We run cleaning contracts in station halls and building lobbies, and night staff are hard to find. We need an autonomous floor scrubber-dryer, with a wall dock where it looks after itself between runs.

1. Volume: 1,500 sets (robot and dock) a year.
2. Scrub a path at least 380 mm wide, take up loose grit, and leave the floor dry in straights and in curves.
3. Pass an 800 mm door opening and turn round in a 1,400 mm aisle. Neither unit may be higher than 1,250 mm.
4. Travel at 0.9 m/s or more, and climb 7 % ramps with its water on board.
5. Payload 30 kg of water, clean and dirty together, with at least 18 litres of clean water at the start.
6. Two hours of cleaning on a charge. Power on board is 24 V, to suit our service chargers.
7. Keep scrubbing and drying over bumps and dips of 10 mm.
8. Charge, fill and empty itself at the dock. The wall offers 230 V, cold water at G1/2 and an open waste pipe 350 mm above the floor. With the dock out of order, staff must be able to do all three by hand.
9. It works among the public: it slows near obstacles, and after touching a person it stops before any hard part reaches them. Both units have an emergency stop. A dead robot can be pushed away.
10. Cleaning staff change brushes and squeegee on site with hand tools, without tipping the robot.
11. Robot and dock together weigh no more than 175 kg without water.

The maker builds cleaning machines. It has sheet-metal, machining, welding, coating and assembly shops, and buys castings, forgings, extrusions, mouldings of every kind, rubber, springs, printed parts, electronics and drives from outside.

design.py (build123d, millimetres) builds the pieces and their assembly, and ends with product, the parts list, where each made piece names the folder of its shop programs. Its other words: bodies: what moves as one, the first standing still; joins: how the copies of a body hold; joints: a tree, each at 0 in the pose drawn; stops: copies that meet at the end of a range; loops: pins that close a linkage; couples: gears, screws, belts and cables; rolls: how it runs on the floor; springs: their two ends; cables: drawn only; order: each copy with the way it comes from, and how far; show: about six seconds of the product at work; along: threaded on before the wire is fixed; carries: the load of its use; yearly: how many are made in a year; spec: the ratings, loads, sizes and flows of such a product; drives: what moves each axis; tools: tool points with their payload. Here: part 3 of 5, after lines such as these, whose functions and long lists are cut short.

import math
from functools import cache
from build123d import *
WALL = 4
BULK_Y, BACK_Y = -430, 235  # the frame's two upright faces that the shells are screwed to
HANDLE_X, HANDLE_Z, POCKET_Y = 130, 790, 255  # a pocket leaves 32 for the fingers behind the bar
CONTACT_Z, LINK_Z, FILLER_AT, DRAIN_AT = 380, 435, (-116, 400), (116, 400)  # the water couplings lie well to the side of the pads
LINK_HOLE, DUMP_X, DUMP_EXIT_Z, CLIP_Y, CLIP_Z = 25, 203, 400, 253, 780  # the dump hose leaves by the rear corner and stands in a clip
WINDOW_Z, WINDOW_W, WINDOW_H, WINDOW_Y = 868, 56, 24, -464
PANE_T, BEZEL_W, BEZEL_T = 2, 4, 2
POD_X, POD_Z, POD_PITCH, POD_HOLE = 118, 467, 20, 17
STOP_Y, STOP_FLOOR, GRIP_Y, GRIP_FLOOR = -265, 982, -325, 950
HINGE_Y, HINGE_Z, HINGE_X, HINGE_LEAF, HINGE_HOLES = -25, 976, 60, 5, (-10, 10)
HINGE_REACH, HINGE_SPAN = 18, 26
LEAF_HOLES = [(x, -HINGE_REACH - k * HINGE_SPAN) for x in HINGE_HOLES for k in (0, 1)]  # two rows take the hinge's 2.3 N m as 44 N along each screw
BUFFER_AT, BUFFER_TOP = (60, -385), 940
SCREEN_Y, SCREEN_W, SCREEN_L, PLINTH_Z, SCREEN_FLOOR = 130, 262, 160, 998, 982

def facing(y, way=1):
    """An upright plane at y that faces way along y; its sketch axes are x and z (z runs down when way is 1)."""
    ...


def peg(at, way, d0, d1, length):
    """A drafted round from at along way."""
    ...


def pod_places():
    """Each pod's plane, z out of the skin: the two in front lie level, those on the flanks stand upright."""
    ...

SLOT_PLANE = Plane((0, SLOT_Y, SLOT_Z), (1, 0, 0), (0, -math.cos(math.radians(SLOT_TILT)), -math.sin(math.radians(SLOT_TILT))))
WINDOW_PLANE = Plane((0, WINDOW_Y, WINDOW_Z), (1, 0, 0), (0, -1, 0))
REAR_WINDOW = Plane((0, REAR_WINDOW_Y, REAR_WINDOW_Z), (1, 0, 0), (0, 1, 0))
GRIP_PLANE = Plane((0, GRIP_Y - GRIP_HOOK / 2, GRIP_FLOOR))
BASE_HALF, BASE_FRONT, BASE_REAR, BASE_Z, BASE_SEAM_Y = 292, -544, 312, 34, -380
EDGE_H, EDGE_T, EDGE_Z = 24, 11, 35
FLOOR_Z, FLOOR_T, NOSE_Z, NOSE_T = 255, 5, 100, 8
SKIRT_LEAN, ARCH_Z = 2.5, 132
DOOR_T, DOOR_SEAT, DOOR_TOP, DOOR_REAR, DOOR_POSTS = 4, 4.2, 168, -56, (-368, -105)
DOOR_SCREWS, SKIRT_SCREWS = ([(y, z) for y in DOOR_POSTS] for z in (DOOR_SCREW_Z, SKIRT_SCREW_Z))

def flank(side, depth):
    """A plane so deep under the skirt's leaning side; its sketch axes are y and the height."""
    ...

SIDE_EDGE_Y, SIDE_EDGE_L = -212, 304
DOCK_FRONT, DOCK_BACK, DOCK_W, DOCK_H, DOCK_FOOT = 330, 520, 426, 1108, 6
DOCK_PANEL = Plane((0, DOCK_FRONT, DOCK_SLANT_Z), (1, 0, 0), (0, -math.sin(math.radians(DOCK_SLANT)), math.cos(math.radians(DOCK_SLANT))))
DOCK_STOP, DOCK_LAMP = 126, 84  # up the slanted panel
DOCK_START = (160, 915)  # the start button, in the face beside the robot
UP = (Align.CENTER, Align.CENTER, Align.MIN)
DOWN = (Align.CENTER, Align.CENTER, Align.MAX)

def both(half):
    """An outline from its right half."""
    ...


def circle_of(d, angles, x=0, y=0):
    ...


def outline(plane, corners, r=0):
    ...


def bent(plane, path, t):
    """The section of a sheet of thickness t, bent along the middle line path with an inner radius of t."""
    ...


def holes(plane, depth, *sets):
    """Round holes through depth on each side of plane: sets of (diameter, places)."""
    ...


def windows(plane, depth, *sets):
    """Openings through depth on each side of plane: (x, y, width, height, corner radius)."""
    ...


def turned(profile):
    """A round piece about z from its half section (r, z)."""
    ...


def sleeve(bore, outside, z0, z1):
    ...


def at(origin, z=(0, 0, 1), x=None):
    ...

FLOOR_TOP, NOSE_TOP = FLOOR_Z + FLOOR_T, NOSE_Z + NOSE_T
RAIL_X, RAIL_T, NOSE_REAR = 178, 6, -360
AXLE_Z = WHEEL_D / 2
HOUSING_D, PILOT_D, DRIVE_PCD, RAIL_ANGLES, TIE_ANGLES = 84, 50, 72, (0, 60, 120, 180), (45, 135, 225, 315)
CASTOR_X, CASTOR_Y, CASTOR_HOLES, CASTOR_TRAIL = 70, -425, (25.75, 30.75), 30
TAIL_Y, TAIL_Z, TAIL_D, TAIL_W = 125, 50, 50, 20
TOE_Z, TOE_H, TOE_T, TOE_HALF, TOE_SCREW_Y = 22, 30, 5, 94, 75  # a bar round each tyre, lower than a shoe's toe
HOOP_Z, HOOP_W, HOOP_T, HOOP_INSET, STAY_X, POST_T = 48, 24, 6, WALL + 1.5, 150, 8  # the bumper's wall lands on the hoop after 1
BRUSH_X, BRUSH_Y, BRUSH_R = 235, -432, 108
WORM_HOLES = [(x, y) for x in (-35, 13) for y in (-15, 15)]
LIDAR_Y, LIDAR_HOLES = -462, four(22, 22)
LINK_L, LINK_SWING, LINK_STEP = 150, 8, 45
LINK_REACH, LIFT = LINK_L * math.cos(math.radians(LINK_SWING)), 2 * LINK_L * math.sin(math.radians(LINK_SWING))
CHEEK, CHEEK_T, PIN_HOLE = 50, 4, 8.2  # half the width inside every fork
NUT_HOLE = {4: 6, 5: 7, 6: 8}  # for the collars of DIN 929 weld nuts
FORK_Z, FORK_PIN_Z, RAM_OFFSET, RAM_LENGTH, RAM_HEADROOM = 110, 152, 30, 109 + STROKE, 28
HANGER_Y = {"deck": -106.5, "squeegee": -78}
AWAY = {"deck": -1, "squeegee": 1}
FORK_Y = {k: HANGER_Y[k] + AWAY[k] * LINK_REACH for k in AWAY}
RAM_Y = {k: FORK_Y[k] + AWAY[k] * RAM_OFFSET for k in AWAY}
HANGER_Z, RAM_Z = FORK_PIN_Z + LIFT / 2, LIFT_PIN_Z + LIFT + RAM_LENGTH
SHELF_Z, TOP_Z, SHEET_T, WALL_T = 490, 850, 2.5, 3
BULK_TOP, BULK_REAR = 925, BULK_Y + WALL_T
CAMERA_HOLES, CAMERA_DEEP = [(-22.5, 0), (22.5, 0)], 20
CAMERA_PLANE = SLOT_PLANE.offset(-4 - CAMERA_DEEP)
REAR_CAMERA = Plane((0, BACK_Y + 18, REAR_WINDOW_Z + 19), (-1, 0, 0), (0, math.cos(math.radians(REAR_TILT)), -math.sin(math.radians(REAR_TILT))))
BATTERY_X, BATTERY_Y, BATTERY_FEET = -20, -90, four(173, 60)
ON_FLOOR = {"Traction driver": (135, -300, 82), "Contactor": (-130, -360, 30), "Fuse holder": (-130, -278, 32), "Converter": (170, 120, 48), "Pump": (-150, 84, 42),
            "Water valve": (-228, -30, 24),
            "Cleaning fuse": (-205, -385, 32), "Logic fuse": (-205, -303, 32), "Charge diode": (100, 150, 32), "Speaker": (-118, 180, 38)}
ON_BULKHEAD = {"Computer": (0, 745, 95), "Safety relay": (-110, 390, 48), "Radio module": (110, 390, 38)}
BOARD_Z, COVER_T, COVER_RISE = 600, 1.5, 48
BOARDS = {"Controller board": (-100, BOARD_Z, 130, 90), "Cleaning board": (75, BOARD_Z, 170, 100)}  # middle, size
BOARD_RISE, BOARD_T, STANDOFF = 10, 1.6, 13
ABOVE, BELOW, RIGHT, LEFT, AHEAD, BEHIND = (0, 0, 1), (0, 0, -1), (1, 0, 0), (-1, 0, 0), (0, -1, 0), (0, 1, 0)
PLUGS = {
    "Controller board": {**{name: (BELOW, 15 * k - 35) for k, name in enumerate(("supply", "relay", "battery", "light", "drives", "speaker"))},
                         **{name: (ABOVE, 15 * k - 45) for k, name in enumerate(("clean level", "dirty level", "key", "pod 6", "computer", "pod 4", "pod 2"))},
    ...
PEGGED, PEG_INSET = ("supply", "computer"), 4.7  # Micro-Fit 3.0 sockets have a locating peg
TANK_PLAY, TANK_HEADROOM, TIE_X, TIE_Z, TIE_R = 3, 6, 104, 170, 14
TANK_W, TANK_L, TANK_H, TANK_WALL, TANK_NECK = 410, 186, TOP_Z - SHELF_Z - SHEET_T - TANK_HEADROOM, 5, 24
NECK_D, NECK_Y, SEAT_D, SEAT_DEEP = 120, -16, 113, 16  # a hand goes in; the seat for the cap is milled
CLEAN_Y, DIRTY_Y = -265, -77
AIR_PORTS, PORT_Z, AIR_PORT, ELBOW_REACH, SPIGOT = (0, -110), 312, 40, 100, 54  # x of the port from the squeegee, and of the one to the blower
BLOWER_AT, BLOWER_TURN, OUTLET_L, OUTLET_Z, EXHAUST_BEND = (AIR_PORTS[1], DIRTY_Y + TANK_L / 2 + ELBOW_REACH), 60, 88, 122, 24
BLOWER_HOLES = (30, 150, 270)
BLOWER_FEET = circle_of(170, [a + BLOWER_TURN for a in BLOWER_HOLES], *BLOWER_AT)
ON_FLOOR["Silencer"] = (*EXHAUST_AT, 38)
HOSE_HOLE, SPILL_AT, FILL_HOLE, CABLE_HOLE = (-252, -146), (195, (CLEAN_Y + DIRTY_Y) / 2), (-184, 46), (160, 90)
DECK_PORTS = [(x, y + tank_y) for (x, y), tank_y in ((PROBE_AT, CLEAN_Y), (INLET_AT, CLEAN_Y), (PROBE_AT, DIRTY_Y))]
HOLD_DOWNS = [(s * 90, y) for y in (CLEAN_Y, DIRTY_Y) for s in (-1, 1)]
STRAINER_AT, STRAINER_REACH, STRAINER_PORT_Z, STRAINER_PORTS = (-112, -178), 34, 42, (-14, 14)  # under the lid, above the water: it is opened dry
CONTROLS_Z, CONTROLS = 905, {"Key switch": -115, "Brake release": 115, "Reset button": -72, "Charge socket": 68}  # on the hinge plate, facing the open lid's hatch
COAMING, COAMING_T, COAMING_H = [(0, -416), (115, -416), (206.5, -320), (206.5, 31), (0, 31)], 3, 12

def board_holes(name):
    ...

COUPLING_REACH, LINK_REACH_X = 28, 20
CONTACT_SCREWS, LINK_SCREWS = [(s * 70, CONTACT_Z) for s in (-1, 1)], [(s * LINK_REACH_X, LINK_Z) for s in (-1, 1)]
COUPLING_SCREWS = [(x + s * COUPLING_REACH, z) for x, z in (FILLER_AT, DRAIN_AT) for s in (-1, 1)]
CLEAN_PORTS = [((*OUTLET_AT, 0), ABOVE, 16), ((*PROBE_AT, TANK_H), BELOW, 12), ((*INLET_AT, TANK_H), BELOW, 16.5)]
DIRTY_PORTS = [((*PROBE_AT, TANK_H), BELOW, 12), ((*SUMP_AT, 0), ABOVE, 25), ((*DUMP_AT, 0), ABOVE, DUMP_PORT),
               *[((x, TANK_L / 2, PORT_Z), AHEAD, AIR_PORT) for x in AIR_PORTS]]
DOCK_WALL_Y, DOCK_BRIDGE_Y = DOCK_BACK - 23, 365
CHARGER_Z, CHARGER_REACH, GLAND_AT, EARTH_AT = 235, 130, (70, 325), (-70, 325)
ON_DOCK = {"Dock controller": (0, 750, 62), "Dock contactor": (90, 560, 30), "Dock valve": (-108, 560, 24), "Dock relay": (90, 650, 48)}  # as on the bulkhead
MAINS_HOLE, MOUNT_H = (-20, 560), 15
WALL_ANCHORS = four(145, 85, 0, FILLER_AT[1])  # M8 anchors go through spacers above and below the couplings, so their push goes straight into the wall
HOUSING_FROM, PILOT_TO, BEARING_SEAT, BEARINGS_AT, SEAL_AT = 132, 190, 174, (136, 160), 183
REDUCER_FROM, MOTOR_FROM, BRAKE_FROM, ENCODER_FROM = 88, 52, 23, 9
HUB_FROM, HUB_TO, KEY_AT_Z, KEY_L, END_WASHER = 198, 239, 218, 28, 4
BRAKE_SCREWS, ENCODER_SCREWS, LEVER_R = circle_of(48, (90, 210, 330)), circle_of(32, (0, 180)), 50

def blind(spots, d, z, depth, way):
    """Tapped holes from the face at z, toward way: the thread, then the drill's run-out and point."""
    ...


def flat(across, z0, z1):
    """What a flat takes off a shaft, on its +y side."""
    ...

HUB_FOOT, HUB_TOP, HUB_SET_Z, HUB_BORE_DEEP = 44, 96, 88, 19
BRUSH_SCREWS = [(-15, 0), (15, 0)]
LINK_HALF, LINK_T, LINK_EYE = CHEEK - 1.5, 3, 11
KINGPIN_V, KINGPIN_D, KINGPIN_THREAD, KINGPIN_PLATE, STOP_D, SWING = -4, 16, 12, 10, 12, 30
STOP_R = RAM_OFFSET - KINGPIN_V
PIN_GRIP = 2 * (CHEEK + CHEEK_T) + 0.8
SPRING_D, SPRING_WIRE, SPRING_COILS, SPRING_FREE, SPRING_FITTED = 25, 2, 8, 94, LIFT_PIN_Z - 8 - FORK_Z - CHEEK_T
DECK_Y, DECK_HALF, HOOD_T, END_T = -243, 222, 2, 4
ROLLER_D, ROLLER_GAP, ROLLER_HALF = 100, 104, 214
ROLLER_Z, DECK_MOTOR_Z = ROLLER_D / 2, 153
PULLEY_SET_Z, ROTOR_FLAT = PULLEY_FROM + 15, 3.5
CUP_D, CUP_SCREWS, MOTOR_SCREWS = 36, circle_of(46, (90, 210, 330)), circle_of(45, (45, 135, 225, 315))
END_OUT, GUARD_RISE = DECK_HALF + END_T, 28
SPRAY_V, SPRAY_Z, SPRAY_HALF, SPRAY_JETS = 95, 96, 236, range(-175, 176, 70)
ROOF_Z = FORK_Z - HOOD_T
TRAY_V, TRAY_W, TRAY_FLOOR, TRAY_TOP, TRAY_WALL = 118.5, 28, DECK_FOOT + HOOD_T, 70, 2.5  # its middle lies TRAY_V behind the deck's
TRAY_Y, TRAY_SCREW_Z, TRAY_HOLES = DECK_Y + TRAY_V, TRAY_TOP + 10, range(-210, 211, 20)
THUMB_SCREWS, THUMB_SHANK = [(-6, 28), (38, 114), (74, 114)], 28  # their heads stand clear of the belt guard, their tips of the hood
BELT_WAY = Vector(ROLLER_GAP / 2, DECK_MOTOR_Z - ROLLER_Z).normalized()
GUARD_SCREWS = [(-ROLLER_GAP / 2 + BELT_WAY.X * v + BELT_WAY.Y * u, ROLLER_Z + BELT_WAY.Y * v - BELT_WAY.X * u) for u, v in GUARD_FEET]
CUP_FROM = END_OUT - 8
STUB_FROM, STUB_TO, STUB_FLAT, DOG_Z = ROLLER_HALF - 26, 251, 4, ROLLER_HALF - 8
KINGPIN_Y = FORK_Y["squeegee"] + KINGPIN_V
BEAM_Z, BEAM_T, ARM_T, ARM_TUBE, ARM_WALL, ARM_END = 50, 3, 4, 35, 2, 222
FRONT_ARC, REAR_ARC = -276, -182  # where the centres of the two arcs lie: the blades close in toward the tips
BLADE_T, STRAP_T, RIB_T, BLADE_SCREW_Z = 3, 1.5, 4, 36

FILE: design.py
# Rolled strips: centre, inner radius, thickness, half angle, lower and upper edge, screw holes.
STRIPS = {"front strap": (FRONT_ARC, 542, STRAP_T, 35, 26, 46, 4.5), "front blade": (FRONT_ARC, 543.5, BLADE_T, 37.5, 0, BEAM_Z, 4.5),
          "front rib": (FRONT_ARC, 546.5, RIB_T, 37, 20, BEAM_Z, 4),
          "rear rib": (REAR_ARC, 481.5, RIB_T, 43.5, 20, BEAM_Z, 4), "rear blade": (REAR_ARC, 485.5, BLADE_T, 46, 0, BEAM_Z, 4.5),
          "rear strap": (REAR_ARC, 488.5, STRAP_T, 41, 26, 46, 4.5)}
BLADE_SCREWS = {FRONT_ARC: range(-30, 31, 12), REAR_ARC: range(-35, 36, 14)}
NOTCHES, NOTCH_W, NOTCH_H = range(-24, 25, 8), 6, 9
KNOBS, TIP_WHEELS = [(s * 75, 246) for s in (-1, 1)], [(s * 324, 146) for s in (-1, 1)]  # the tip wheels stand 10 proud of all steel
# The knobs draw the beam up against four jack screws, which set its pitch by 4 degrees and its roll by 1.5 each way.
JACKS, JACK_GAP, JACK_L = [(x + k * math.copysign(13, x), y + k * 20) for x, y in KNOBS for k in (-1, 1)], 3, 12
KNOB_STUD = 18
STUB_Y, STUB_LEAN, STUB_L, STUB_D, STUB_WALL = 283, 30, 60, 40, 1.5
EAR_X, EAR_Y, GUIDE_D = 44, 194, 50
SUPPORT_Z, SUPPORT_SLOT = GUIDE_D / 2 + 3, 8  # the blades lie over by 3 before the support wheels land; these are reset in their slots as the blades wear


def radial(centre, r, angle, z):
    """A plane on an arc of the squeegee, facing away from its centre."""
    way = Vector(math.sin(math.radians(angle)), math.cos(math.radians(angle)))
    return Plane(Vector(0, centre, z) + way * r, (way.Y, -way.X, 0), way)


def make_strip(name):
    centre, r, t, half, z0, z1, hole = STRIPS[name]
    with BuildPart() as strip:
        with BuildSketch(Plane((0, centre, 0), radial(centre, 0, half, 0).z_dir, radial(centre, 0, half, 0).x_dir)):
            with Locations((r, z0)):
                Rectangle(t, z1 - z0, align=Align.MIN)
        revolve(axis=Axis((0, centre, 0), (0, 0, 1)), revolution_arc=2 * half)
        add([cut for a in BLADE_SCREWS[centre] for cut in holes(radial(centre, r, a, BLADE_SCREW_Z), 5, (hole, [(0, 0)]))], mode=Mode.SUBTRACT)
        if name == "front blade":  # notches let the water in
            add([windows(radial(centre, r, a, 0), 5, (0, 0, NOTCH_W, 2 * NOTCH_H, 0)) for a in NOTCHES], mode=Mode.SUBTRACT)
    return strip.part


def make_beam_plate():
    with BuildPart() as plate:
        with BuildSketch(Plane.XY.offset(BEAM_Z)) as plan:
            rear = [tuple(radial(REAR_ARC, 490.5, a, 0).origin)[:2] for a in (-43.8, 0, 43.8)]
            with BuildLine():
                ThreePointArc(*rear)
                for s in (-1, 1):
                    front = [tuple(radial(FRONT_ARC, 539.5, s * a, 0).origin)[:2] for a in (31, 22, 13)]
                    Polyline(rear[s + 1], (s * 335, 135), (s * 312, 135), front[0])
                    ThreePointArc(*front)
                    Polyline(front[2], (s * 72, 217), (0, 217))
            make_face()
            fillet(plan.vertices().filter_by(lambda v: abs(v.X) > 1), 8)
            with Locations((0, STUB_Y + 4)):
                RectangleRounded(27, 23, 9, mode=Mode.SUBTRACT)
        extrude(amount=BEAM_T)
        add(holes(Plane.XY.offset(BEAM_Z), 4, (NUT_HOLE[6], KNOBS), (6.1, TIP_WHEELS)), mode=Mode.SUBTRACT)
    return plate.part


def make_hose_stub():
    """For a hose of 40 bore."""
    with BuildPart() as stub:
        add(sleeve(STUB_D - 2 * STUB_WALL, STUB_D, -20, STUB_L))
        split(bisect_by=Plane.XY.rotated((-STUB_LEAN, 0, 0)), keep=Keep.TOP)
    return stub.part


ARM_Z = BEAM_Z + BEAM_T + JACK_GAP + ARM_T


def make_arm_plate():
    """The knobs' slots are open to the rear: a tip that hooks pulls the beam off the arm at about 150 N."""
    x, z = EAR_X - ARM_T / 2, ARM_Z - ARM_T / 2
    with BuildPart() as plate:
        extrude(bent(facing(EAR_Y, -1), [(-x, GUIDE_D / 2 - 11), (-x, z), (x, z), (x, GUIDE_D / 2 - 11)], ARM_T), 13, both=True)
        extrude(outline(Plane.XY.offset(ARM_Z),
                        both([(24, 150), (EAR_X - 2 * ARM_T, EAR_Y - 13), (EAR_X - 2 * ARM_T, 217), (70, 217), (98, 245), (98, 276), (50, 276)])), -ARM_T)
        add(windows(Plane.XY.offset(ARM_Z), 5, (0, STUB_Y + 8, 44, 80, 20), *[(x, y + 26.7, 6.6, 60, 3.2) for x, y in KNOBS]), mode=Mode.SUBTRACT)
        add(holes(Plane.XY.offset(ARM_Z), 5, (6, JACKS)), mode=Mode.SUBTRACT)
        with BuildSketch(Plane.YZ):
            with Locations((EAR_Y, SUPPORT_Z + 1)):
                SlotCenterToCenter(SUPPORT_SLOT, 6.2, rotation=90)
        extrude(amount=EAR_X, both=True, mode=Mode.SUBTRACT)
    return plate.part


ARM_FROM, BOSS_D, BOSS_BORE, KINGPIN_L, POST_D = KINGPIN_Y - 20, 24, KINGPIN_D + 2, 60, 20


def make_arm_tube():
    with BuildPart() as tube:
        with BuildSketch(facing(ARM_END, -1)):
            with Locations((0, ARM_Z + ARM_TUBE / 2)):
                RectangleRounded(ARM_TUBE, ARM_TUBE, ARM_WALL + 1)
                RectangleRounded(ARM_TUBE - 2 * ARM_WALL, ARM_TUBE - 2 * ARM_WALL, 1, mode=Mode.SUBTRACT)
        extrude(amount=ARM_END - ARM_FROM)
        add(holes(Plane.XY.offset(ARM_Z), 35, (BOSS_D + 0.25, [(0, KINGPIN_Y)]), (POST_D + 0.25, [(0, KINGPIN_Y + STOP_R)])), mode=Mode.SUBTRACT)
    return tube.part


BOSS_L = KINGPIN_L - KINGPIN_PLATE - 2.4
BOSS_PROFILE = [(BOSS_BORE / 2, 0), (BOSS_D / 2 - 0.5, 0), (BOSS_D / 2, 0.5), (BOSS_D / 2, BOSS_L - 0.5), (BOSS_D / 2 - 0.5, BOSS_L), (BOSS_BORE / 2, BOSS_L)]


def make_arm_boss():
    return turned(BOSS_PROFILE)


POST_NECK, POST_L = FORK_Z - 1 - ARM_Z, FORK_Z + CHEEK_T - ARM_Z
POST_PROFILE = [(0, 0), (POST_D / 2, 0), (POST_D / 2, POST_NECK), (STOP_D / 2, POST_NECK), (STOP_D / 2, POST_L - 0.5), (STOP_D / 2 - 0.5, POST_L), (0, POST_L)]


def make_stop_post():
    return turned(POST_PROFILE)


def make_guide_wheel(d, width, bore):
    with BuildPart() as wheel:
        add(sleeve(bore + 0.1, d, 0.2, width - 0.2))
        fillet(wheel.edges().filter_by(GeomType.CIRCLE).group_by(SortBy.RADIUS)[-1], 4)
    return wheel.part


def make_knob():
    with BuildPart() as knob:
        with BuildSketch(Plane.XY.offset(14)):
            Circle(20)
            with PolarLocations(23, 6):
                Circle(7, mode=Mode.SUBTRACT)
        extrude(amount=12)
        add([sleeve(0, 16, 0, 15), sleeve(0, 6, -KNOB_STUD, 1)])
    return knob.part


# ---------------------------------------------------------------- bought units
def boxed(length, width, height, reach, hole=4.5, fins=0, studs=0, round_body=False):
    """A unit with a mounting ear at each end along x, with cooling fins or terminal studs on top."""
    with BuildPart() as unit:
        with BuildSketch():
            RectangleRounded(2 * reach + 14, min(width, 40), 4)
        extrude(amount=3)
        with BuildSketch():
            Circle(width / 2) if round_body else RectangleRounded(length, width, 4)
        extrude(amount=height)
        if fins:
            with Locations((0, 0, height)), GridLocations(length / (fins + 1), 0, fins, 1):
                Box(length / (fins + 1) - 3, width + 2, 8, align=DOWN, mode=Mode.SUBTRACT)
        if studs:
            with Locations((0, 0, height)), GridLocations(0.5 * length, 0, studs, 1):
                Cylinder(4, 12, align=UP)
        add(holes(Plane.XY, 4, (hole, [(-reach, 0), (reach, 0)])), mode=Mode.SUBTRACT)
    return unit.part


def make_battery():
    with BuildPart() as battery:
        with BuildSketch():
            RectangleRounded(366, 150, 6)
        extrude(amount=3)
        with BuildSketch():
            RectangleRounded(330, 175, 8)
        extrude(amount=190)
        with Locations((-130, -55, 190), (-70, -55, 190)):
            Cylinder(8, 14, align=UP)
        with Locations((110, -55, 190)):
            Box(30, 20, 10, align=UP)
        add(holes(Plane.XY, 4, (5.5, BATTERY_FEET)), mode=Mode.SUBTRACT)
    return battery.part


def make_pump():
    with BuildPart() as pump:
        add(boxed(60, 50, 12, ON_FLOOR["Pump"][2]))
        add([Solid.make_cylinder(24, 66, Plane((-33, 0, 34), z_dir=(1, 0, 0))), Solid.make_box(26, 56, 52, Plane((7, -28, 8))),
             Solid.make_cylinder(4, 80, Plane((20, -40, 44), z_dir=(0, 1, 0)))])
    return pump.part


def make_blower():
    """A two-stage bypass blower: motor below, fan case of 145 on top, inlet on its axis, outlet along y; its fans are not drawn."""
    with BuildPart() as blower:
        add(turned([(0, 0), (92, 0), (92, 3), (44, 3), (44, 95), (72.5, 100), (72.5, 158), (60, 168), (19, 170), (19, 195), (0, 195)]))
        outlet = Plane((0, 0, OUTLET_Z), z_dir=BEHIND)
        add(Solid.make_cylinder(19, OUTLET_L, outlet))
        add([sleeve(0, 36, OUTLET_Z - 18, 170), sleeve(0, 34, 160, 195), Solid.make_cylinder(17, OUTLET_L, outlet)], mode=Mode.SUBTRACT)
        add(holes(Plane.XY, 4, (4.5, circle_of(170, BLOWER_HOLES)), (56, [(0, OUTLET_L + EXHAUST_BEND)])), mode=Mode.SUBTRACT)
    return blower.part


def make_exhaust_elbow():
    """Stretched over the blower's outlet, which ends at the origin; a hose of 40 bore goes on its leg."""
    with BuildPart() as elbow:
        with BuildLine():
            path = FilletPolyline((0, -14, 0), (0, EXHAUST_BEND, 0), (0, EXHAUST_BEND, -50), radius=EXHAUST_BEND)
        with BuildSketch(facing(-14)):
            Circle(21.5)
            Circle(18, mode=Mode.SUBTRACT)
        sweep(path=path)
    return elbow.part


SILENCER_L = 150


def make_silencer():
    """Stands over a hole in the floor plate, and blows the wet air out under the robot."""
    with BuildPart() as silencer:
        add([boxed(60, 60, SILENCER_L - 25, ON_FLOOR["Silencer"][2], round_body=True), sleeve(0, 40, 0, SILENCER_L)])
        add(sleeve(0, 36, 0, SILENCER_L), mode=Mode.SUBTRACT)
    return silencer.part


def make_buffer(tapped):
    with BuildPart() as buffer:
        add([sleeve(0, 15, 0, 15), sleeve(0, 4, -10, 1)])
        if tapped:
            add(sleeve(0, 4, 8, 15), mode=Mode.SUBTRACT)
    return buffer.part


def make_air_elbow():
    """Pressed into a port of the recovery tank along -y; its spigot ends at the debris basket or in the shut-off, and a hose of 40 bore goes on its leg."""
    with BuildPart() as elbow:
        with BuildLine():
            path = FilletPolyline((0, -SPIGOT, 0), (0, ELBOW_REACH, 0), (0, ELBOW_REACH, -70), radius=40)
        with BuildSketch(facing(-SPIGOT)):
            Circle(AIR_PORT / 2 + 0.4)
            Circle(AIR_PORT / 2 - 3, mode=Mode.SUBTRACT)
        sweep(path=path)
        bead = turned([(AIR_PORT / 2 - 1, -11), (AIR_PORT / 2, -11), (AIR_PORT / 2 + 1.2, -TANK_WALL - 1.4), (AIR_PORT / 2 - 1, -TANK_WALL - 1.4)])  # it latches on a wall of 6
        add([ring.moved(facing(0).location) for ring in (bead, sleeve(AIR_PORT - 2, AIR_PORT + 12, 0, 4))])
    return elbow.part


CAGE_Y, CAGE_SEAT, BALL_D, BALL_RISE = -SPIGOT - 33, -26, 40, 44


def make_float_cage():
    """On the spigot of the blower's elbow: the rising water lifts the ball onto the seat. The mesh in its windows is not drawn"""
    floor, upright = CAGE_SEAT - 12 - BALL_RISE - BALL_D / 2, Pos(0, CAGE_Y)
    with BuildPart() as cage:
        add([sleeve(0, 56, floor - 2, 26).moved(upright), Solid.make_cylinder(22.5, 50, facing(CAGE_Y))])
        add([turned([(0, floor), (26, floor), (26, CAGE_SEAT), (16, CAGE_SEAT), (16, CAGE_SEAT + 2), (26, CAGE_SEAT + 2), (26, 24), (0, 24)]).moved(upright),
             Solid.make_cylinder(AIR_PORT / 2, 50, facing(CAGE_Y))], mode=Mode.SUBTRACT)
        for plane in (facing(CAGE_Y, -1), Plane.YZ.shift_origin((0, CAGE_Y, 0))):
            add(windows(plane, 30, (0, (floor + CAGE_SEAT) / 2, 32, CAGE_SEAT - floor - 8, 4)), mode=Mode.SUBTRACT)
    return cage.part


def make_float_ball():
    with BuildPart() as ball:
        with Locations((0, CAGE_Y, CAGE_SEAT - 12 - BALL_RISE)):
            Sphere(BALL_D / 2)
    return ball.part


def make_float_valve():
    """Hangs in the clean tank's roof by its threaded stem; the float in its shroud is not drawn"""
    with BuildPart() as valve:
        add(turned([(3, 26), (4.5, 26), (4.5, 8), (8, 8), (8, -TANK_WALL), (20, -TANK_WALL), (20, -70), (18, -70), (18, -14), (3, -14)]))
        add(holes(Plane.YZ, 22, (8, [(0, -20)])), mode=Mode.SUBTRACT)
    return valve.part


def make_barb(d, bore):
    """Spin-welded into a hole of d; it ends short of the inner face, so the tank runs dry."""
    pilot = d / 2 - 0.02
    return turned([(bore / 2, 1 - TANK_WALL), (pilot, 1 - TANK_WALL), (pilot, 0), (d / 2 + 3.5, 0), (d / 2 + 3.5, 4), (bore / 2 + 1.5, 4), (bore / 2 + 1.5, 16),
                   (bore / 2 + 2.2, 16), (bore / 2 + 1, 22), (bore / 2, 22)])


def deck_seal(hole, rise, grip):
    """A rubber cone that snaps into a hole of the top deck, stands up by rise out of its water, and closes round a diameter of grip."""
    r = hole / 2
    return turned([(r, -2), (r + 1, -0.5), (r + 1, 0), (r, 0), (r, SHEET_T), (r + 4, SHEET_T), (r + 4, SHEET_T + 1.5), (r, SHEET_T + 1.5), (r, rise - 6), (grip / 2 + 3, rise),
                   (grip / 2, rise), (grip / 2, rise - 2), (r - 2, rise - 7.5), (r - 2, -2)])


def make_strainer():
    """Its basket lifts out under a screw lid; both barbs point along y."""
    with BuildPart() as strainer:
        add([boxed(48, 48, 56, STRAINER_REACH, round_body=True), turned([(0, 56), (27, 56), (27, 66), (25, 68), (0, 68)])])
        add([Solid.make_cylinder(4, 42, Plane((x, 0, STRAINER_PORT_Z), z_dir=BEHIND)) for x in STRAINER_PORTS])
    return strainer.part


CUFF_D, CUFF_L, CLIP_W, CLIP_RISE, CLIP_SEAT = 44, 40, 20, 28, 3  # so low that the cuff's cap ends about 10 inside the rear edge's face, which bends round the corner there


def make_dump_cuff():
    """The dump hose's end, above the water's level; its screw cap is drawn as one with it"""
    r, rim = CUFF_D / 2, CLIP_W / 2
    return turned([(19, -CUFF_L), (r, -CUFF_L), (r, rim), (r + 3, rim), (r + 3, rim + 22), (r + 1, rim + 24), (0, rim + 24), (0, rim + 21), (19, rim + 21)])


def make_hose_clip():
    """Its foot lies toward -y, its mouth toward +y."""
    with BuildPart() as holder:
        with BuildSketch():
            Circle(CUFF_D / 2 + 3)
            Rectangle(CLIP_W, CLIP_RISE, align=(Align.CENTER, Align.MAX))
            Circle(CUFF_D / 2, mode=Mode.SUBTRACT)
            Rectangle(CUFF_D - 6, CUFF_D, align=(Align.CENTER, Align.MIN), mode=Mode.SUBTRACT)
        extrude(amount=CLIP_W / 2, both=True)
        add(holes(facing(0), CLIP_RISE, (4.5, [(0, 0)])) + holes(facing(0), CLIP_RISE - CLIP_SEAT, (10, [(0, 0)])), mode=Mode.SUBTRACT)
    return holder.part


def make_deck_drain():
    """For a hole of 16 in the top deck."""
    return turned([(3.5, -18), (5, -18), (5, -2), (8, -2), (9, -0.5), (9, 0), (8, 0), (8, SHEET_T), (9.5, SHEET_T), (9.5, SHEET_T + 1), (7, SHEET_T + 1), (3.5, 0)])


def make_level_sensor():
    return turned([(0, -300), (3, -300), (3, 2), (11, 2), (11, 12), (0, 12)])


def make_probe_bung():
    return turned([(2.85, -9), (5.8, -9), (6.25, -8), (6.25, 0), (10, 0), (10, 2), (2.85, 2)])

def make_grommet(plate):
    """For a hole of 16 in a plate of this thickness."""
    return turned([(6.1, -2), (8, -2), (9, -0.5), (9, 0), (8, 0), (8, plate), (10, plate), (10, plate + 2), (6.1, plate + 2)])


def make_tank_cap(basket):
    """A push-in cap with a grip. The recovery tank's carries the debris basket, which also breaks the jet; a flat that must face the hinge plate
    turns its mouth to the inlet. The mesh in its windows is not drawn"""
    r, rim = SEAT_D / 2 + 0.5, NECK_D / 2 + 10
    with BuildPart() as cap:
        add(turned([(0, 6), (rim - 2, 6), (rim, 4), (rim, 0), (r, 0), (r, -12), (r - 1.5, -15), (r - 7, -15), (r - 7, 2), (0, 2)]))
        with Locations((0, 0, 6)):
            Box(80, 8, 12, align=UP)
        if basket:
            add(turned([(r - 7, -14), (r - 4, -14), (r - 4, -basket), (0, -basket), (0, 3 - basket), (r - 7, 3 - basket)]))
            add([flat(rim - 4, -1, 7).moved(Pos(x)) for x in (-15, 15)] + [windows(Plane.YZ, r, (0, 28 - basket, 60, 36, 6)),
                 Solid.make_cylinder(22, r, Plane((0, 0, PORT_Z - TANK_H - TANK_NECK), z_dir=BEHIND))], mode=Mode.SUBTRACT)
    return cap.part


def make_lidar():
    with BuildPart() as lidar:
        with BuildSketch():
            RectangleRounded(60, 60, 6)
        extrude(amount=62)
        add([turned([(0, 60), (27, 60), (24, 98), (20, 102), (0, 102)])])
        add(blind(LIDAR_HOLES, 3, 0, 7, 1), mode=Mode.SUBTRACT)
    return lidar.part


def make_camera():
    with BuildPart() as camera:
        with BuildSketch():
            RectangleRounded(90, 22, 8)
        extrude(amount=CAMERA_DEEP)
        add(holes(Plane.XY.offset(CAMERA_DEEP), 1, (8, [(-18, 0), (0, 0), (18, 0)])) + blind(CAMERA_HOLES, 3, 0, 7, 1), mode=Mode.SUBTRACT)
    return camera.part


def make_screen():
    with BuildPart() as screen:
        Box(210, SCREEN_L - 12, 12, align=UP)
        with BuildSketch(Plane.XY.offset(11)):
            RectangleRounded(SCREEN_W, SCREEN_L, 7)
        extrude(amount=PLINTH_Z - SCREEN_FLOOR - 11)
    return screen.part


def make_stop_body(panel):
    """The threaded body, collar and contact blocks of a 22 mm button."""
    with BuildPart() as body:
        add(turned([(0, 0), (14.5, 0), (14.5, 6), (0, 6)]))
        add(sleeve(0, 22, -panel - 10, 1))
        with Locations((0, 0, -panel - 9)):
            Box(15, 15, 28, align=DOWN)
    return body.part


def make_stop_head():
    with BuildPart() as head:
        add(turned([(0, 6), (9, 6), (9, 11), (20, 11), (20, 19), (15, 22), (0, 23)]))
    return head.part


def make_key_switch():
    with BuildPart() as switch:
        add(make_stop_body(SHEET_T))
        with Locations((0, 0, 6)):
            Box(20, 3, 24, align=UP)
    return switch.part


def make_push_button():
    with BuildPart() as button:
        add([make_stop_body(WALL), sleeve(0, 22, 5, 9)])
    return button.part


def make_charge_socket():
    """Drawn with its sealing cap on."""
    with BuildPart() as socket:
        add([make_stop_body(SHEET_T), turned([(0, 5), (13, 5), (13, 12), (11, 14), (0, 14)])])
    return socket.part


def make_brake_release():
    """A quarter turn draws both Bowden cables and latches; the handle is drawn as one with its body"""
    with BuildPart() as release:
        add([make_stop_body(SHEET_T), sleeve(0, 10, 5, 30), Solid.make_cylinder(6, 50, Plane((-25, 0, 32), z_dir=RIGHT))])
    return release.part


def hinge_leaf(moving):
    """A leaf of the friction hinge about x: the moving one lies forward under the lid, the fixed one hangs down."""
    knuckles = [(-20, -9.1), (9.1, 20)] if moving else [(-9, 9)]
    with BuildPart() as leaf:
        with Locations((0, -13 - HINGE_SPAN / 2, HINGE_LEAF - 1.5) if moving else (0, HINGE_LEAF - 1.5, -13)):
            Box(40, *((26 + HINGE_SPAN, 3) if moving else (3, 26)))
        add(Solid.make_cylinder(HINGE_LEAF + 0.3, 42, Plane((-21, 0, 0), z_dir=(1, 0, 0))), mode=Mode.SUBTRACT)
        for a, b in knuckles:
            add([Solid.make_cylinder(HINGE_LEAF, b - a, Plane((a, 0, 0), z_dir=(1, 0, 0))),
                 Solid.make_box(b - a, *((7, 3) if moving else (3, 7)), Plane((a, -7, 2) if moving else (a, 2, -7)))])
        add(Solid.make_cylinder(2 + 0.02 * moving, 40, Plane((-20, 0, 0), z_dir=(1, 0, 0))), mode=Mode.SUBTRACT if moving else Mode.ADD)
        add(holes(Plane.XY if moving else facing(0, -1), 6, (4.3, LEAF_HOLES if moving else LEAF_HOLES[::2])), mode=Mode.SUBTRACT)
    return leaf.part


HANDLE_RISE = 67  # it ends 11 inside the rear edge's face


def make_handle():
    with BuildPart() as handle:
        add([sleeve(0, 22, 0, HANDLE_RISE).moved(Pos(s * HANDLE_X)) for s in (-1, 1)])
        with Locations((0, 0, HANDLE_RISE - 10)):
            Cylinder(9, 2 * HANDLE_X, rotation=(0, 90, 0))
        spots = [(s * HANDLE_X, 0) for s in (-1, 1)]
        add(holes(Plane.XY, 9, (6.6, spots)) + holes(Plane.XY.offset(48), 40, (12, spots)), mode=Mode.SUBTRACT)
    return handle.part


def make_contact_pad():
    with BuildPart() as pad:
        Box(44, 28, 3, align=UP)
        chamfer(pad.edges().group_by(Axis.Z)[-1], 1)
        Cylinder(3, 10, align=DOWN)
    return pad.part


PADS, CONTACT_RISE = [(-30, 0), (30, 0)], 62


def make_contact_block():
    with BuildPart() as block:
        add(boxed(118, 38, CONTACT_RISE, CONTACT_SCREWS[1][0], 5.5))
        add(blind(PADS, 6, CONTACT_RISE, 12, -1), mode=Mode.SUBTRACT)
    return block.part


SEAL_GROOVE, SOCKET_L, SPOUT_D, SPOUT_L = (44, 50), 60, 20, 83


def make_socket(barb):
    """The robot's half of a water coupling, on a flange: its wide mouth finds the spout from 9 off."""
    with BuildPart() as socket:
        add([boxed(38, 38, SOCKET_L, COUPLING_REACH, round_body=True), sleeve(0, barb, -18, 1)])
        add([turned([(0, -18), (barb / 2 - 1.5, -18), (barb / 2 - 1.5, 20), (11, 20), (11, SOCKET_L - 6), (17, SOCKET_L), (0, SOCKET_L)]), sleeve(0, 29, *SEAL_GROOVE)],
            mode=Mode.SUBTRACT)
    return socket.part


def make_socket_seal():
    """Its lip is stretched by 1 over the spout."""
    near, far = SEAL_GROOVE
    return turned([(14.5, near), (14.5, far), (11, far), (SPOUT_D / 2 - 0.5, near + 1.5), (SPOUT_D / 2 - 0.5, near + 0.5), (11, near)])


def make_spout(barb):
    """The dock's half; it stands on two rubber mounts, and so follows the socket."""
    with BuildPart() as spout:
        add([boxed(SPOUT_D, SPOUT_D, SPOUT_L - 5, COUPLING_REACH, round_body=True), sleeve(0, barb, -18, 1), peg((0, 0, SPOUT_L - 5), ABOVE, SPOUT_D, SPOUT_D - 3, 5)])
        add(sleeve(0, barb - 3, -18, SPOUT_L), mode=Mode.SUBTRACT)
    return spout.part


def make_board(name):
    with BuildPart() as board:
        with BuildSketch():
            RectangleRounded(*BOARDS[name][2:], 3)
            with Locations(*board_holes(name)):
                Circle(1.6, mode=Mode.SUBTRACT)
            for way, along in [PLUGS[name][lead] for lead in PEGGED if lead in PLUGS[name]]:
                with Locations((along, way[2] * (PEG_INSET - BOARDS[name][3] / 2))):
                    Circle(1.5, mode=Mode.SUBTRACT)
        extrude(amount=BOARD_T)
    return board.part


# ---------------------------------------------------------------- standard parts
CAP_HEADS = {3: (5.5, 2.5), 4: (7, 3), 5: (8.5, 4), 6: (10, 5), 8: (13, 6)}
BUTTON_HEADS = {3: (5.7, 1.65, 2), 4: (7.6, 2.2, 2.5), 5: (9.5, 2.75, 3), 6: (10.5, 3.3, 4), 8: (14, 4.4, 5)}


def socketed(profile, top, key, deep):
    with BuildPart() as screw:
        add(turned(profile))
        with BuildSketch(Plane.XY.offset(top)):
            RegularPolygon(key / 2, 6, major_radius=False)
        extrude(amount=-deep, mode=Mode.SUBTRACT)
    return screw.part


def make_screw(name):
    """A screw by its standard's name."""
    kind, size = name.split()
    d, length = (float(v) for v in size.lstrip("M").split("x"))
    shank = [(0, -length), (0.38 * d, -length), (d / 2, 0.12 * d - length), (d / 2, 0)]
    if kind == "ISO4762":
        head, key = CAP_HEADS[d]
        return socketed([*shank, (head / 2, 0), (head / 2, 0.9 * d), (head / 2 - 0.08 * d, d), (0, d)], d, key, 0.55 * d)
    if kind == "ISO7380":
        head, high, key = BUTTON_HEADS[d]
        return socketed([*shank, (head / 2, 0), (head / 2, 0.15 * high), (0.45 * head, 0.4 * high), (0.21 * head, high), (0, high)], high, key, 0.6 * high)
    if kind == "ISO4026":
        return socketed([*shank, (0, 0)], 0, d / 2, d / 2)
    return socketed([(0, -length), (0.1 * d, -length), (d / 2, 0.8 * d - length), (d / 2, 0), (0.95 * d, 0), (0.95 * d, 0.48 * d), (0.64 * d, 0.83 * d), (0, 0.83 * d)],
                    0.83 * d, 0.6 * d, 0.4 * d)


def make_shoulder_screw(d, length, thread, tail, head, high):
    return socketed([(0, -tail), (thread / 2, -tail), (thread / 2, 0), (d / 2 - 0.01, 0), (d / 2 - 0.01, length), (head / 2, length), (head / 2, length + high),
                     (0, length + high)], length + high, d / 2, high / 2)


def hexagon(across, z0, z1, bore, deep=None, stud=0):
    with BuildPart() as nut:
        with BuildSketch(Plane.XY.offset(z0)):
            RegularPolygon(across / 2, 6, major_radius=False)
        extrude(amount=z1 - z0)
        if stud:
            add(sleeve(0, bore, z0 - stud, z0))
        add(sleeve(0, bore, z1 - (deep or z1 - z0), z1), mode=Mode.SUBTRACT)
    return nut.part


def clip(groove, outside, thick, gap):
    with BuildPart() as ring:
        add(sleeve(groove, outside, 0, thick))
        add(Solid.make_box(outside, gap, thick, Plane((0, -gap / 2, 0))), mode=Mode.SUBTRACT)
    return ring.part


EXTERNAL_CIRCLIP_T = 1.2  # ring thickness
EXTERNAL_CIRCLIP_LUG = 4  # height of the lugs, across the ring
EXTERNAL_CIRCLIP_B = 2.6  # ring's width opposite the gap
EXTERNAL_CIRCLIP_HOLE = 2  # plier holes
EXTERNAL_CIRCLIP_WIDE = 4  # width of a lug, along the ring
EXTERNAL_CIRCLIP_GROOVE = 19  # groove diameter
EXTERNAL_CIRCLIP_GAP = 3.6  # gap between the lugs, fitted


def make_external_circlip_ring():
    inner = EXTERNAL_CIRCLIP_GROOVE / 2  # it sits on the groove's floor
    across = EXTERNAL_CIRCLIP_GAP / 2 + EXTERNAL_CIRCLIP_WIDE / 2  # from the middle to a plier hole
    with BuildPart() as ring:
        with BuildSketch() as flat:
            with Locations((0, 0.2 * EXTERNAL_CIRCLIP_B)):
                Circle(inner + 0.8 * EXTERNAL_CIRCLIP_B)  # off centre: the ring thins towards its lugs
            with Locations((-across, -0.6 * inner), (across, -0.6 * inner)):
                Rectangle(EXTERNAL_CIRCLIP_WIDE, inner + EXTERNAL_CIRCLIP_LUG, align=(Align.CENTER, Align.MAX))
            Circle(inner + EXTERNAL_CIRCLIP_LUG, mode=Mode.INTERSECT)
            Circle(inner, mode=Mode.SUBTRACT)
            Rectangle(EXTERNAL_CIRCLIP_GAP, inner + 2 * EXTERNAL_CIRCLIP_LUG, align=(Align.CENTER, Align.MAX), mode=Mode.SUBTRACT)
            fillet(flat.vertices(), 0.15 * EXTERNAL_CIRCLIP_B)
            down = math.sqrt((inner + EXTERNAL_CIRCLIP_LUG - EXTERNAL_CIRCLIP_HOLE) ** 2 - across**2)
            with Locations((-across, -down), (across, -down)):
                Circle(EXTERNAL_CIRCLIP_HOLE / 2, mode=Mode.SUBTRACT)  # for the pliers
        extrude(amount=EXTERNAL_CIRCLIP_T)
    return ring.part


HOLD_DOWN_L = 25
LOCK_NUTS = {4: (7, 3.2, 5), 6: (10, 5.2, 7), 10: (16, 8.4, 11.4), 12: (18, 10.8, 14.4)}  # across flats, height of the thread, whole height
WELD_NUTS = {4: (9, 3.5), 5: (10, 4), 6: (11, 5)}


def make_lock_nut(d):
    across, body, high = LOCK_NUTS[d]
    with BuildPart() as nut:
        add([hexagon(across, 0, body, d), turned([(d / 2, body), (0.47 * across, body), (0.47 * across, (body + high) / 2), (0.4 * across, high), (d / 2, high)])])
    return nut.part


def make_weld_nut(d):
    with BuildPart() as nut:
        add([hexagon(WELD_NUTS[d][0], 0, WELD_NUTS[d][1], d), sleeve(d, NUT_HOLE[d] - 0.1, -0.6, 0)])
    return nut.part


def make_tank_screw():
    with BuildPart() as screw:
        with BuildSketch():
            RegularPolygon(5, 6, major_radius=False)
        extrude(amount=4)
        Cylinder(3, HOLD_DOWN_L, align=DOWN)
    return screw.part


def make_thumb_screw():
    return turned([(0, -8), (2, -8), (2, 0), (4, 0), (4, THUMB_SHANK), (8, THUMB_SHANK), (8, THUMB_SHANK + 5), (0, THUMB_SHANK + 5)])


def make_gland():
    with BuildPart() as gland:
        add([turned([(5, -8), (8, -8), (8, 0), (7.6, 3.5), (7.6, 5.5), (10.6, 5.5), (10.6, 19), (10, 21), (7.6, 25), (5, 25)]), hexagon(19, 0, 3.5, 10)])
    return gland.part


def bearing_ring(bore, outside, width, outer):
    """A ball bearing's inner ring, or its outer ring with balls and shields."""
    race = (bore + 0.32 * (outside - bore)) / 2
    if not outer:
        return turned([(bore / 2, 0), (race - 0.4, 0), (race - 0.4, 0.3 * width), (race - 1.2, width / 2), (race - 0.4, 0.7 * width), (race - 0.4, width),
                       (bore / 2, width)])
    rim = outside / 2 - 0.16 * (outside - bore)
    return turned([(race - 0.35, 0.3), (rim, 0.3), (rim, 0), (outside / 2, 0), (outside / 2, width), (rim, width), (rim, width - 0.3), (race - 0.35, width - 0.3),
                   (race - 0.35, 0.7 * width), (race - 1.15, width / 2), (race - 0.35, 0.3 * width)])


# ---------------------------------------------------------------- where every copy stands
HERE, RAISED, SIDES = Location(), Pos(0, 0, LIFT), (1, -1)
DRIVES = [at((0, 0, AXLE_Z), (s, 0, 0), (0, s, 0)) for s in SIDES]
ENDS = [RAISED * at((0, DECK_Y, 0), (s, 0, 0), (0, s, 0)) for s in SIDES]
DRIVEN, IDLING = ([end * Pos(s * ROLLER_GAP / 2, ROLLER_Z) for end in ENDS] for s in (-1, 1))
CUPS = DRIVEN + [place * Pos(0, 0, END_T) for place in IDLING]
DECK_MOTORS = [end * Pos(0, DECK_MOTOR_Z) for end in ENDS]
BELTS = [place * Rot(0, 0, -math.degrees(math.atan2(BELT_WAY.X, BELT_WAY.Y))) for place in DRIVEN]
CASTORS = [Pos(s * CASTOR_X, CASTOR_Y, NOSE_Z) for s in SIDES]
BRUSHES = [Pos(s * BRUSH_X, BRUSH_Y) * Rot(0, 0, 90 - 90 * s) for s in SIDES]
OUTWARD = {k: Rot(0, 0, 90 - 90 * way) for k, way in AWAY.items()}
LINKS = [Pos(0, HANGER_Y[k], HANGER_Z + j * LINK_STEP) * OUTWARD[k] * Rot(LINK_SWING, 0, 0) for k in AWAY for j in (0, 1)]
RAMS = [Pos(0, RAM_Y[k], RAM_Z) * OUTWARD[k] for k in AWAY]
# Six pins a lift: the links at the hanger, the links at the fork, the actuator's lower and upper eye.
PIN_AT = [(0, y, z) for k in AWAY for y, z in (*[(HANGER_Y[k], HANGER_Z + j * LINK_STEP) for j in (0, 1)],
                                               *[(FORK_Y[k], FORK_PIN_Z + LIFT + j * LINK_STEP) for j in (0, 1)], (RAM_Y[k], RAM_Z - RAM_LENGTH), (RAM_Y[k], RAM_Z))]
PINS = [at((CHEEK + CHEEK_T, y, z), RIGHT, AHEAD) for _, y, z in PIN_AT]
GUIDES = [RAISED * at((s * EAR_X, EAR_Y, SUPPORT_Z), (s, 0, 0)) for s in SIDES] + [RAISED * Pos(x, y, BEAM_Z + BEAM_T) for x, y in TIP_WHEELS]
KINGPIN = RAISED * at((0, KINGPIN_Y, FORK_Z), (0, 0, -1))
BOSS = RAISED * Pos(0, KINGPIN_Y, FORK_Z - KINGPIN_PLATE - 1.2 - BOSS_L)
CLEAN, DIRTY = (Pos(0, y, SHELF_Z + SHEET_T) for y in (CLEAN_Y, DIRTY_Y))
HINGES = [Pos(s * HINGE_X, HINGE_Y, HINGE_Z) for s in SIDES]
STOPS = [Pos(0, STOP_Y, STOP_FLOOR), DOCK_PANEL.location * Pos(0, DOCK_STOP, -1)]
STOP_PANELS = (3.5, WALL - 1)
BLOWER = Pos(*BLOWER_AT, SHELF_Z + SHEET_T + MOUNT_H) * Rot(0, 0, BLOWER_TURN)


def rearward(x, y, z):
    return at((x, y, z), (0, 1, 0), (1, 0, 0))


def forward(x, y, z):
    return at((x, y, z), (0, -1, 0), (1, 0, 0))


def under(x, y, z):
    return at((x, y, z), (0, 0, -1), (1, 0, 0))


def port(tank_at, hole):
    return tank_at * at(hole[0], tuple(-v for v in hole[1]))


CONTACTS = [rearward(0, BACK_Y, CONTACT_Z), forward(0, DOCK_BRIDGE_Y, CONTACT_Z)]
ON_HINGE_PLATE = {name: forward(x, HINGE_Y + HINGE_LEAF, CONTROLS_Z) for name, x in CONTROLS.items()}
START_BUTTON = forward(DOCK_START[0], DOCK_FRONT, DOCK_START[1])
ELBOWS = [DIRTY * Pos(x, TANK_L / 2, PORT_Z) for x in AIR_PORTS]
BOARD_AT = {name: rearward(x, BULK_REAR + BOARD_RISE, z) for name, (x, z, _, _) in BOARDS.items()}
PLACES = {
    **dict.fromkeys(("Floor plate", "Nose plate", "Hanger", "Bulkhead", "Back plate", "Shelf", "Top deck", "Hinge plate", "Console", "Board cover", "Board plate",
                     "Front shell", "Shield", "Rear shell", "Rear cap", "Lid", "Bumper", "Skirt",
                     "Light strip", "Front edge", "Rear edge", "Left seam rib", "Right seam rib", "Bumper hoop", "Dock housing", "Dock frame", "Dock bridge"), [HERE]),
    **dict.fromkeys(("Hood", "Tray", "Beam plate", "Front strap", "Front blade", "Front rib", "Rear rib", "Rear blade", "Rear strap", "Arm plate", "Arm tube"), [RAISED]),
    **dict.fromkeys(("Bearing housing", "Axle", "Key", "Wheel hub", "Tyre", "Reducer case", "Reducer carrier", "Reducer sun", "Traction stator", "Traction rotor",
                     "Brake body", "Brake disc", "Encoder case", "Encoder disc"), DRIVES),
    **dict.fromkeys(("Wheel bearing inner", "Wheel bearing outer"), [drive * Pos(0, 0, z) for drive in DRIVES for z in BEARINGS_AT]),
    **{name: [drive * Pos(0, 0, z) for drive in DRIVES]
       for name, z in (("Bearing spacer", BEARINGS_AT[0] + 14), ("Circlip", BEARINGS_AT[0] - 1.2), ("Shaft seal", SEAL_AT), ("Wheel washer", HUB_TO),
                       ("Wedge washer", HUB_TO + END_WASHER))},
    **dict.fromkeys(("Castor plate", "Castor fork", "Castor wheel"), CASTORS),
    **dict.fromkeys(("Tail roller", "Tail screw"), [at((s * RAIL_X, TAIL_Y, TAIL_Z), (-s, 0, 0)) for s in SIDES]),
    **dict.fromkeys(("Brush motor", "Brush motor shaft"), [brush * Pos(0, 0, NOSE_TOP) for brush in BRUSHES]),
    **dict.fromkeys(("Brush hub", "Side brush"), BRUSHES),
    **dict.fromkeys(("Actuator case", "Actuator rod"), RAMS),
    **dict.fromkeys(("Deck motor", "Deck rotor", "Motor pulley"), DECK_MOTORS),
    **dict.fromkeys(("Roller", "Drive stub", "Roller pulley"), DRIVEN),
    **dict.fromkeys(("Roller bearing inner", "Roller bearing outer"), [place * Pos(0, 0, CUP_FROM) for place in CUPS]),
    **dict.fromkeys(("Belt", "Belt guard"), BELTS),
    **dict.fromkeys(("Guide wheel", "Guide screw"), GUIDES),
    **dict.fromkeys(("Hinge leaf", "Hinge base"), HINGES),
    **dict.fromkeys(("Stop body", "Stop head"), STOPS),
    **{name: [Pos(x, y, FLOOR_TOP) * Rot(0, 0, 90)] for name, (x, y, _) in ON_FLOOR.items()},
    **{name: [rearward(x, BULK_REAR, z)] for name, (x, z, _) in ON_BULKHEAD.items()},
    **{name: [place] for name, place in BOARD_AT.items()},
    "Rail": [Pos(s * (RAIL_X + RAIL_T / 2)) for s in SIDES],
    "Actuator bracket": [Pos(0, y) for y in RAM_Y.values()],
    "Fork": [RAISED * Pos(0, FORK_Y[k]) * OUTWARD[k] for k in AWAY],
    "Link": LINKS,
    "Link bush": [link * at((s * LINK_HALF, y, 0), (s, 0, 0)) for link in LINKS for y in (0, LINK_L) for s in SIDES],
    "Pin": PINS,
    "Pin clip": [pin * Pos(0, 0, -PIN_GRIP - 0.92) for pin in PINS],
    "Pin spacer": [at((s * 10.4, *PIN_AT[k][1:]), (s, 0, 0)) for k in (4, 5, 10, 11) for s in SIDES],
    **dict.fromkeys(("End plate", "Idler plate"), ENDS),
    "Thumb screw": [end * Pos(x, y, END_OUT + END_T) for end in ENDS for x, y in THUMB_SCREWS] + [ENDS[0] * Pos(TRAY_V, TRAY_SCREW_Z, END_OUT + TRAY_WALL - 0.04)],
    "Spring guide": [RAISED * Pos(0, RAM_Y["deck"], FORK_Z)],
    "Deck spring": [RAISED * Pos(0, RAM_Y["deck"], FORK_Z + CHEEK_T)],
    "Spring washer": [RAISED * Pos(0, RAM_Y["deck"], FORK_Z + CHEEK_T + SPRING_FITTED)],
    "Side door": [flank(s, DOOR_SEAT - DOOR_T / 2).location for s in SIDES],
    "Door post": [Pos(0, y) * Rot(0, 0, 90 - 90 * s) for y in DOOR_POSTS for s in SIDES],
    "Hoop stay": [Pos(s * STAY_X) for s in SIDES],
    "Toe guard": [Pos(0, 0, TOE_Z + TOE_H / 2) * Rot(0, 0, 90 - 90 * s) for s in SIDES],
    "Bearing cup": CUPS,
    "Cup plug": [cup * Pos(0, 0, END_OUT + 4) for cup in CUPS[2:]],
    "Idler stub": IDLING,
    "Drive pin": [place * at((-15, 0, DOG_Z), (1, 0, 0)) for place in DRIVEN],
    "Spray bar": [ENDS[1] * Pos(SPRAY_V, SPRAY_Z)],
    "Spray plug": [ENDS[0] * Pos(-SPRAY_V, SPRAY_Z, SPRAY_HALF)],
    "Spray elbow": [ENDS[1] * Pos(SPRAY_V, SPRAY_Z, SPRAY_HALF)],
    "Hose stub": [RAISED * Pos(0, STUB_Y, BEAM_Z + BEAM_T) * Rot(STUB_LEAN, 0, 0)],
    "Arm boss": [BOSS],
    "Arm bush": [BOSS * Pos(0, 0, BOSS_L), BOSS * Rot(180, 0, 0)],
    "Kingpin": [KINGPIN],
    "Kingpin plate": [RAISED * Pos(0, FORK_Y["squeegee"])],
    "Kingpin nut": [RAISED * Pos(0, KINGPIN_Y, FORK_Z + CHEEK_T)],
    "Stop post": [RAISED * Pos(0, KINGPIN_Y + STOP_R, ARM_Z)],
    "Knob": [RAISED * Pos(x, y, ARM_Z) for x, y in KNOBS],
    "Thin nut": [RAISED * Pos(x, y, ARM_Z) for x, y in JACKS] + [Pos(x, y, TOP_Z + SHEET_T + WELD_NUTS[6][1]) for x, y in HOLD_DOWNS],
    "Battery": [Pos(BATTERY_X, BATTERY_Y, FLOOR_TOP)],
    "Clean tank": [CLEAN],
    "Recovery tank": [DIRTY],
    "Clean cap": [CLEAN * Pos(0, NECK_Y, TANK_H + TANK_NECK)],
    "Recovery cap": [DIRTY * Pos(0, NECK_Y, TANK_H + TANK_NECK)],
    "Tank barb": [port(CLEAN, CLEAN_PORTS[0])],
    "Float valve": [port(CLEAN, CLEAN_PORTS[2])],
    "Valve nut": [port(CLEAN, CLEAN_PORTS[2])],
    "Neck seal": [Pos(0, y + NECK_Y, TOP_Z) for y in (CLEAN_Y, DIRTY_Y)],
    "Port seal": [Pos(x, y, TOP_Z) for x, y in DECK_PORTS[::2]],
    "Inlet seal": [Pos(*DECK_PORTS[1], TOP_Z)],
    "Tank screw": [Pos(x, y, TOP_Z - TANK_HEADROOM + HOLD_DOWN_L) for x, y in HOLD_DOWNS],
    "Strainer": [Pos(*STRAINER_AT, TOP_Z + SHEET_T) * Rot(0, 0, 90)],
    "Coaming": [Pos(0, 0, TOP_Z + SHEET_T + COAMING_H / 2) * Rot(0, 90 - 90 * s, 0) for s in SIDES],
    "Deck drain": [Pos(*SPILL_AT, TOP_Z)],
    "Drain barb": [port(DIRTY, DIRTY_PORTS[1])],
    "Dump barb": [port(DIRTY, DIRTY_PORTS[2])],
    **dict.fromkeys(("Dump cuff", "Hose clip"), [Pos(DUMP_X, CLIP_Y + CLIP_RISE, CLIP_Z)]),
    **dict.fromkeys(("Level sensor", "Probe bung"), [port(CLEAN, CLEAN_PORTS[1]), port(DIRTY, DIRTY_PORTS[0])]),
    "Grommet": [Pos(x, y, FLOOR_Z) for x, y in (HOSE_HOLE, SPILL_AT)],
    "Sheet grommet": [Pos(*SPILL_AT, SHELF_Z), Pos(*FILL_HOLE, SHELF_Z), Pos(*FILL_HOLE, TOP_Z)],
    "Air elbow": ELBOWS,
    **dict.fromkeys(("Float cage", "Float ball"), ELBOWS[1:]),
    "Exhaust elbow": [BLOWER * Pos(0, OUTLET_L, OUTLET_Z)],
    "Blower": [BLOWER],
    "Blower mount": [Pos(x, y, SHELF_Z + SHEET_T) for x, y in BLOWER_FEET],
    "Lid buffer": [Pos(s * BUFFER_AT[0], BUFFER_AT[1], BULK_TOP) for s in SIDES],
    "Lidar": [Pos(0, LIDAR_Y, NOSE_TOP)],
    "Camera": [forward(0, BULK_Y, WINDOW_Z), CAMERA_PLANE.location, REAR_CAMERA.location],
    "Window pane": [window.offset(-PANE_T).location for window in (WINDOW_PLANE, REAR_WINDOW)],
    "Slot pane": [SLOT_PLANE.offset(-PANE_T).location],
    "Window bezel": [window.location for window in (WINDOW_PLANE, REAR_WINDOW)],
    "Grip floor": [GRIP_PLANE.location],
    "Pod": [pod.location for pod in pod_places()],
    **dict.fromkeys(("Transducer", "Transducer ring"), [pod.location * Pos(s * POD_PITCH / 2) for pod in pod_places() for s in SIDES]),
    "Side edge": [Pos(s * (BASE_HALF - (EDGE_Z - BASE_Z) * math.tan(math.radians(SKIRT_LEAN))), SIDE_EDGE_Y, EDGE_Z) * Rot(0, 0, 90 - 90 * s) * Rot(0, -SKIRT_LEAN, 0)
                  for s in SIDES],
    "Screen": [Pos(0, SCREEN_Y, SCREEN_FLOOR)],
    "Button nut": [place * Pos(0, 0, -panel - 6)
                   for place, panel in (*zip(STOPS, STOP_PANELS), *((place, SHEET_T) for place in ON_HINGE_PLATE.values()), (START_BUTTON, WALL))],
    **{name: [place] for name, place in ON_HINGE_PLATE.items()},
    "Start button": [START_BUTTON],
    "Wall spacer": [rearward(x, DOCK_WALL_Y + WALL_T, z) for x, z in WALL_ANCHORS],
    "Standoff": [place * Pos(x, y, -STANDOFF) for name, place in BOARD_AT.items() for x, y in board_holes(name)],
    "Handle": [rearward(0, BACK_Y + WALL, HANDLE_Z)],
    "Contact block": CONTACTS,
    "Contact pad": [block * Pos(x, y, CONTACT_RISE) for block in CONTACTS for x, y in PADS],
    **dict.fromkeys(("Filler", "Filler seal"), [rearward(FILLER_AT[0], BACK_Y, FILLER_AT[1])]),
    **dict.fromkeys(("Drain cock", "Drain seal"), [rearward(DRAIN_AT[0], BACK_Y, DRAIN_AT[1])]),
    **{name: [forward(x, DOCK_BRIDGE_Y - MOUNT_H, z)] for name, (x, z) in (("Dock spout", FILLER_AT), ("Dock drain", DRAIN_AT))},
    **{name: [forward(x, DOCK_WALL_Y, z)] for name, (x, z, _) in ON_DOCK.items()},
    "Spout mount": [forward(x, DOCK_BRIDGE_Y, z) for x, z in COUPLING_SCREWS],
    "Infrared link": [rearward(0, BACK_Y, LINK_Z), forward(0, DOCK_BRIDGE_Y, LINK_Z)],
    "Charger": [forward(0, DOCK_WALL_Y, CHARGER_Z)],
    "Gland": [forward(GLAND_AT[0], DOCK_WALL_Y, GLAND_AT[1])],
    "Gland nut": [rearward(GLAND_AT[0], DOCK_WALL_Y + WALL_T, GLAND_AT[1])],
    "Dock lamp": [DOCK_PANEL.location * Pos(0, DOCK_LAMP, -1)],
    "Lamp nut": [DOCK_PANEL.location * Pos(0, DOCK_LAMP, -WALL - 3)],
}

# Screws by the job that they do: the standard's name, and the places of their heads. Those of drives, brushes and deck go in with threadlocker.
FLIP = Rot(180, 0, 0)
SCREWS = {
    **{f"rail {k}": ("ISO4762 M6x16", [drive * Pos(x, y, RAIL_X + RAIL_T) for x, y in circle_of(DRIVE_PCD, RAIL_ANGLES)]) for k, drive in enumerate(DRIVES, 1)},
    **{f"tie {k}": ("ISO4762 M5x90", [drive * Pos(x, y, MOTOR_FROM) * FLIP for x, y in circle_of(DRIVE_PCD, TIE_ANGLES)]) for k, drive in enumerate(DRIVES, 1)},
    **{f"brake {k}": ("ISO4762 M3x35", [drive * Pos(x, y, BRAKE_FROM) * FLIP for x, y in BRAKE_SCREWS]) for k, drive in enumerate(DRIVES, 1)},
    **{f"encoder {k}": ("ISO4762 M3x20", [drive * Pos(x, y, ENCODER_FROM) * FLIP for x, y in ENCODER_SCREWS]) for k, drive in enumerate(DRIVES, 1)},
    **{f"wheel {k}": ("ISO7380 M8x20", [drive * Pos(0, 0, HUB_TO + END_WASHER + 2)]) for k, drive in enumerate(DRIVES, 1)},
    **{f"set {k}": ("ISO4026 M4x6", [brush * at((0, 9, HUB_SET_Z), (0, 1, 0))]) for k, brush in enumerate(BRUSHES, 1)},
    **{f"brush {k}": ("ISO7380 M4x14", [brush * under(x, y, HUB_FOOT - 6) for x, y in BRUSH_SCREWS]) for k, brush in enumerate(BRUSHES, 1)},

    **{f"castor {s}": ("ISO7380 M8x12", [castor * under(s * CASTOR_HOLES[0], t * CASTOR_HOLES[1], -2.5) for castor in CASTORS for t in SIDES]) for s in SIDES},
    "pulley": ("ISO4026 M3x4", [place * at((0, across + 4, PULLEY_SET_Z), (0, 1, 0)) for row, across in ((DRIVEN, STUB_FLAT), (DECK_MOTORS, ROTOR_FLAT))
                                for place in row]),
    "brush motor": ("ISO7380 M4x14", [brush * under(x, y, NOSE_Z) for brush in BRUSHES for x, y in WORM_HOLES]),
    "lidar": ("ISO4762 M3x12", [under(x, y + LIDAR_Y, NOSE_Z) for x, y in LIDAR_HOLES]),
    "deck motor": ("ISO7380 M5x12", [motor * Pos(x, y, END_OUT) for motor in DECK_MOTORS for x, y in MOTOR_SCREWS]),
    "cup": ("ISO7380 M4x8", [cup * Pos(x, y, END_OUT + 4) for cup in CUPS for x, y in CUP_SCREWS]),
    "guard": ("ISO7380 M4x6", [end * Pos(x, y, END_OUT + COVER_T) for end in ENDS for x, y in GUARD_SCREWS]),
    "spring guide": ("ISO7380 M5x10", [RAISED * under(0, RAM_Y["deck"], ROOF_Z)]),
    **{job: ("ISO7380 M4x10", [flank(s, depth).location * Pos(y, v) * (HERE if s > 0 else FLIP) for s in SIDES for y, v in spots])
       for job, depth, spots in (("door", DOOR_SEAT - DOOR_T, DOOR_SCREWS), ("skirt flank", 0, SKIRT_SCREWS))},
    "toe guard": ("ISO4762 M5x12", [at((s * RAIL_X, t * TOE_SCREW_Y, TOE_Z + TOE_H / 2), (-s, 0, 0)) for s in SIDES for t in SIDES]),
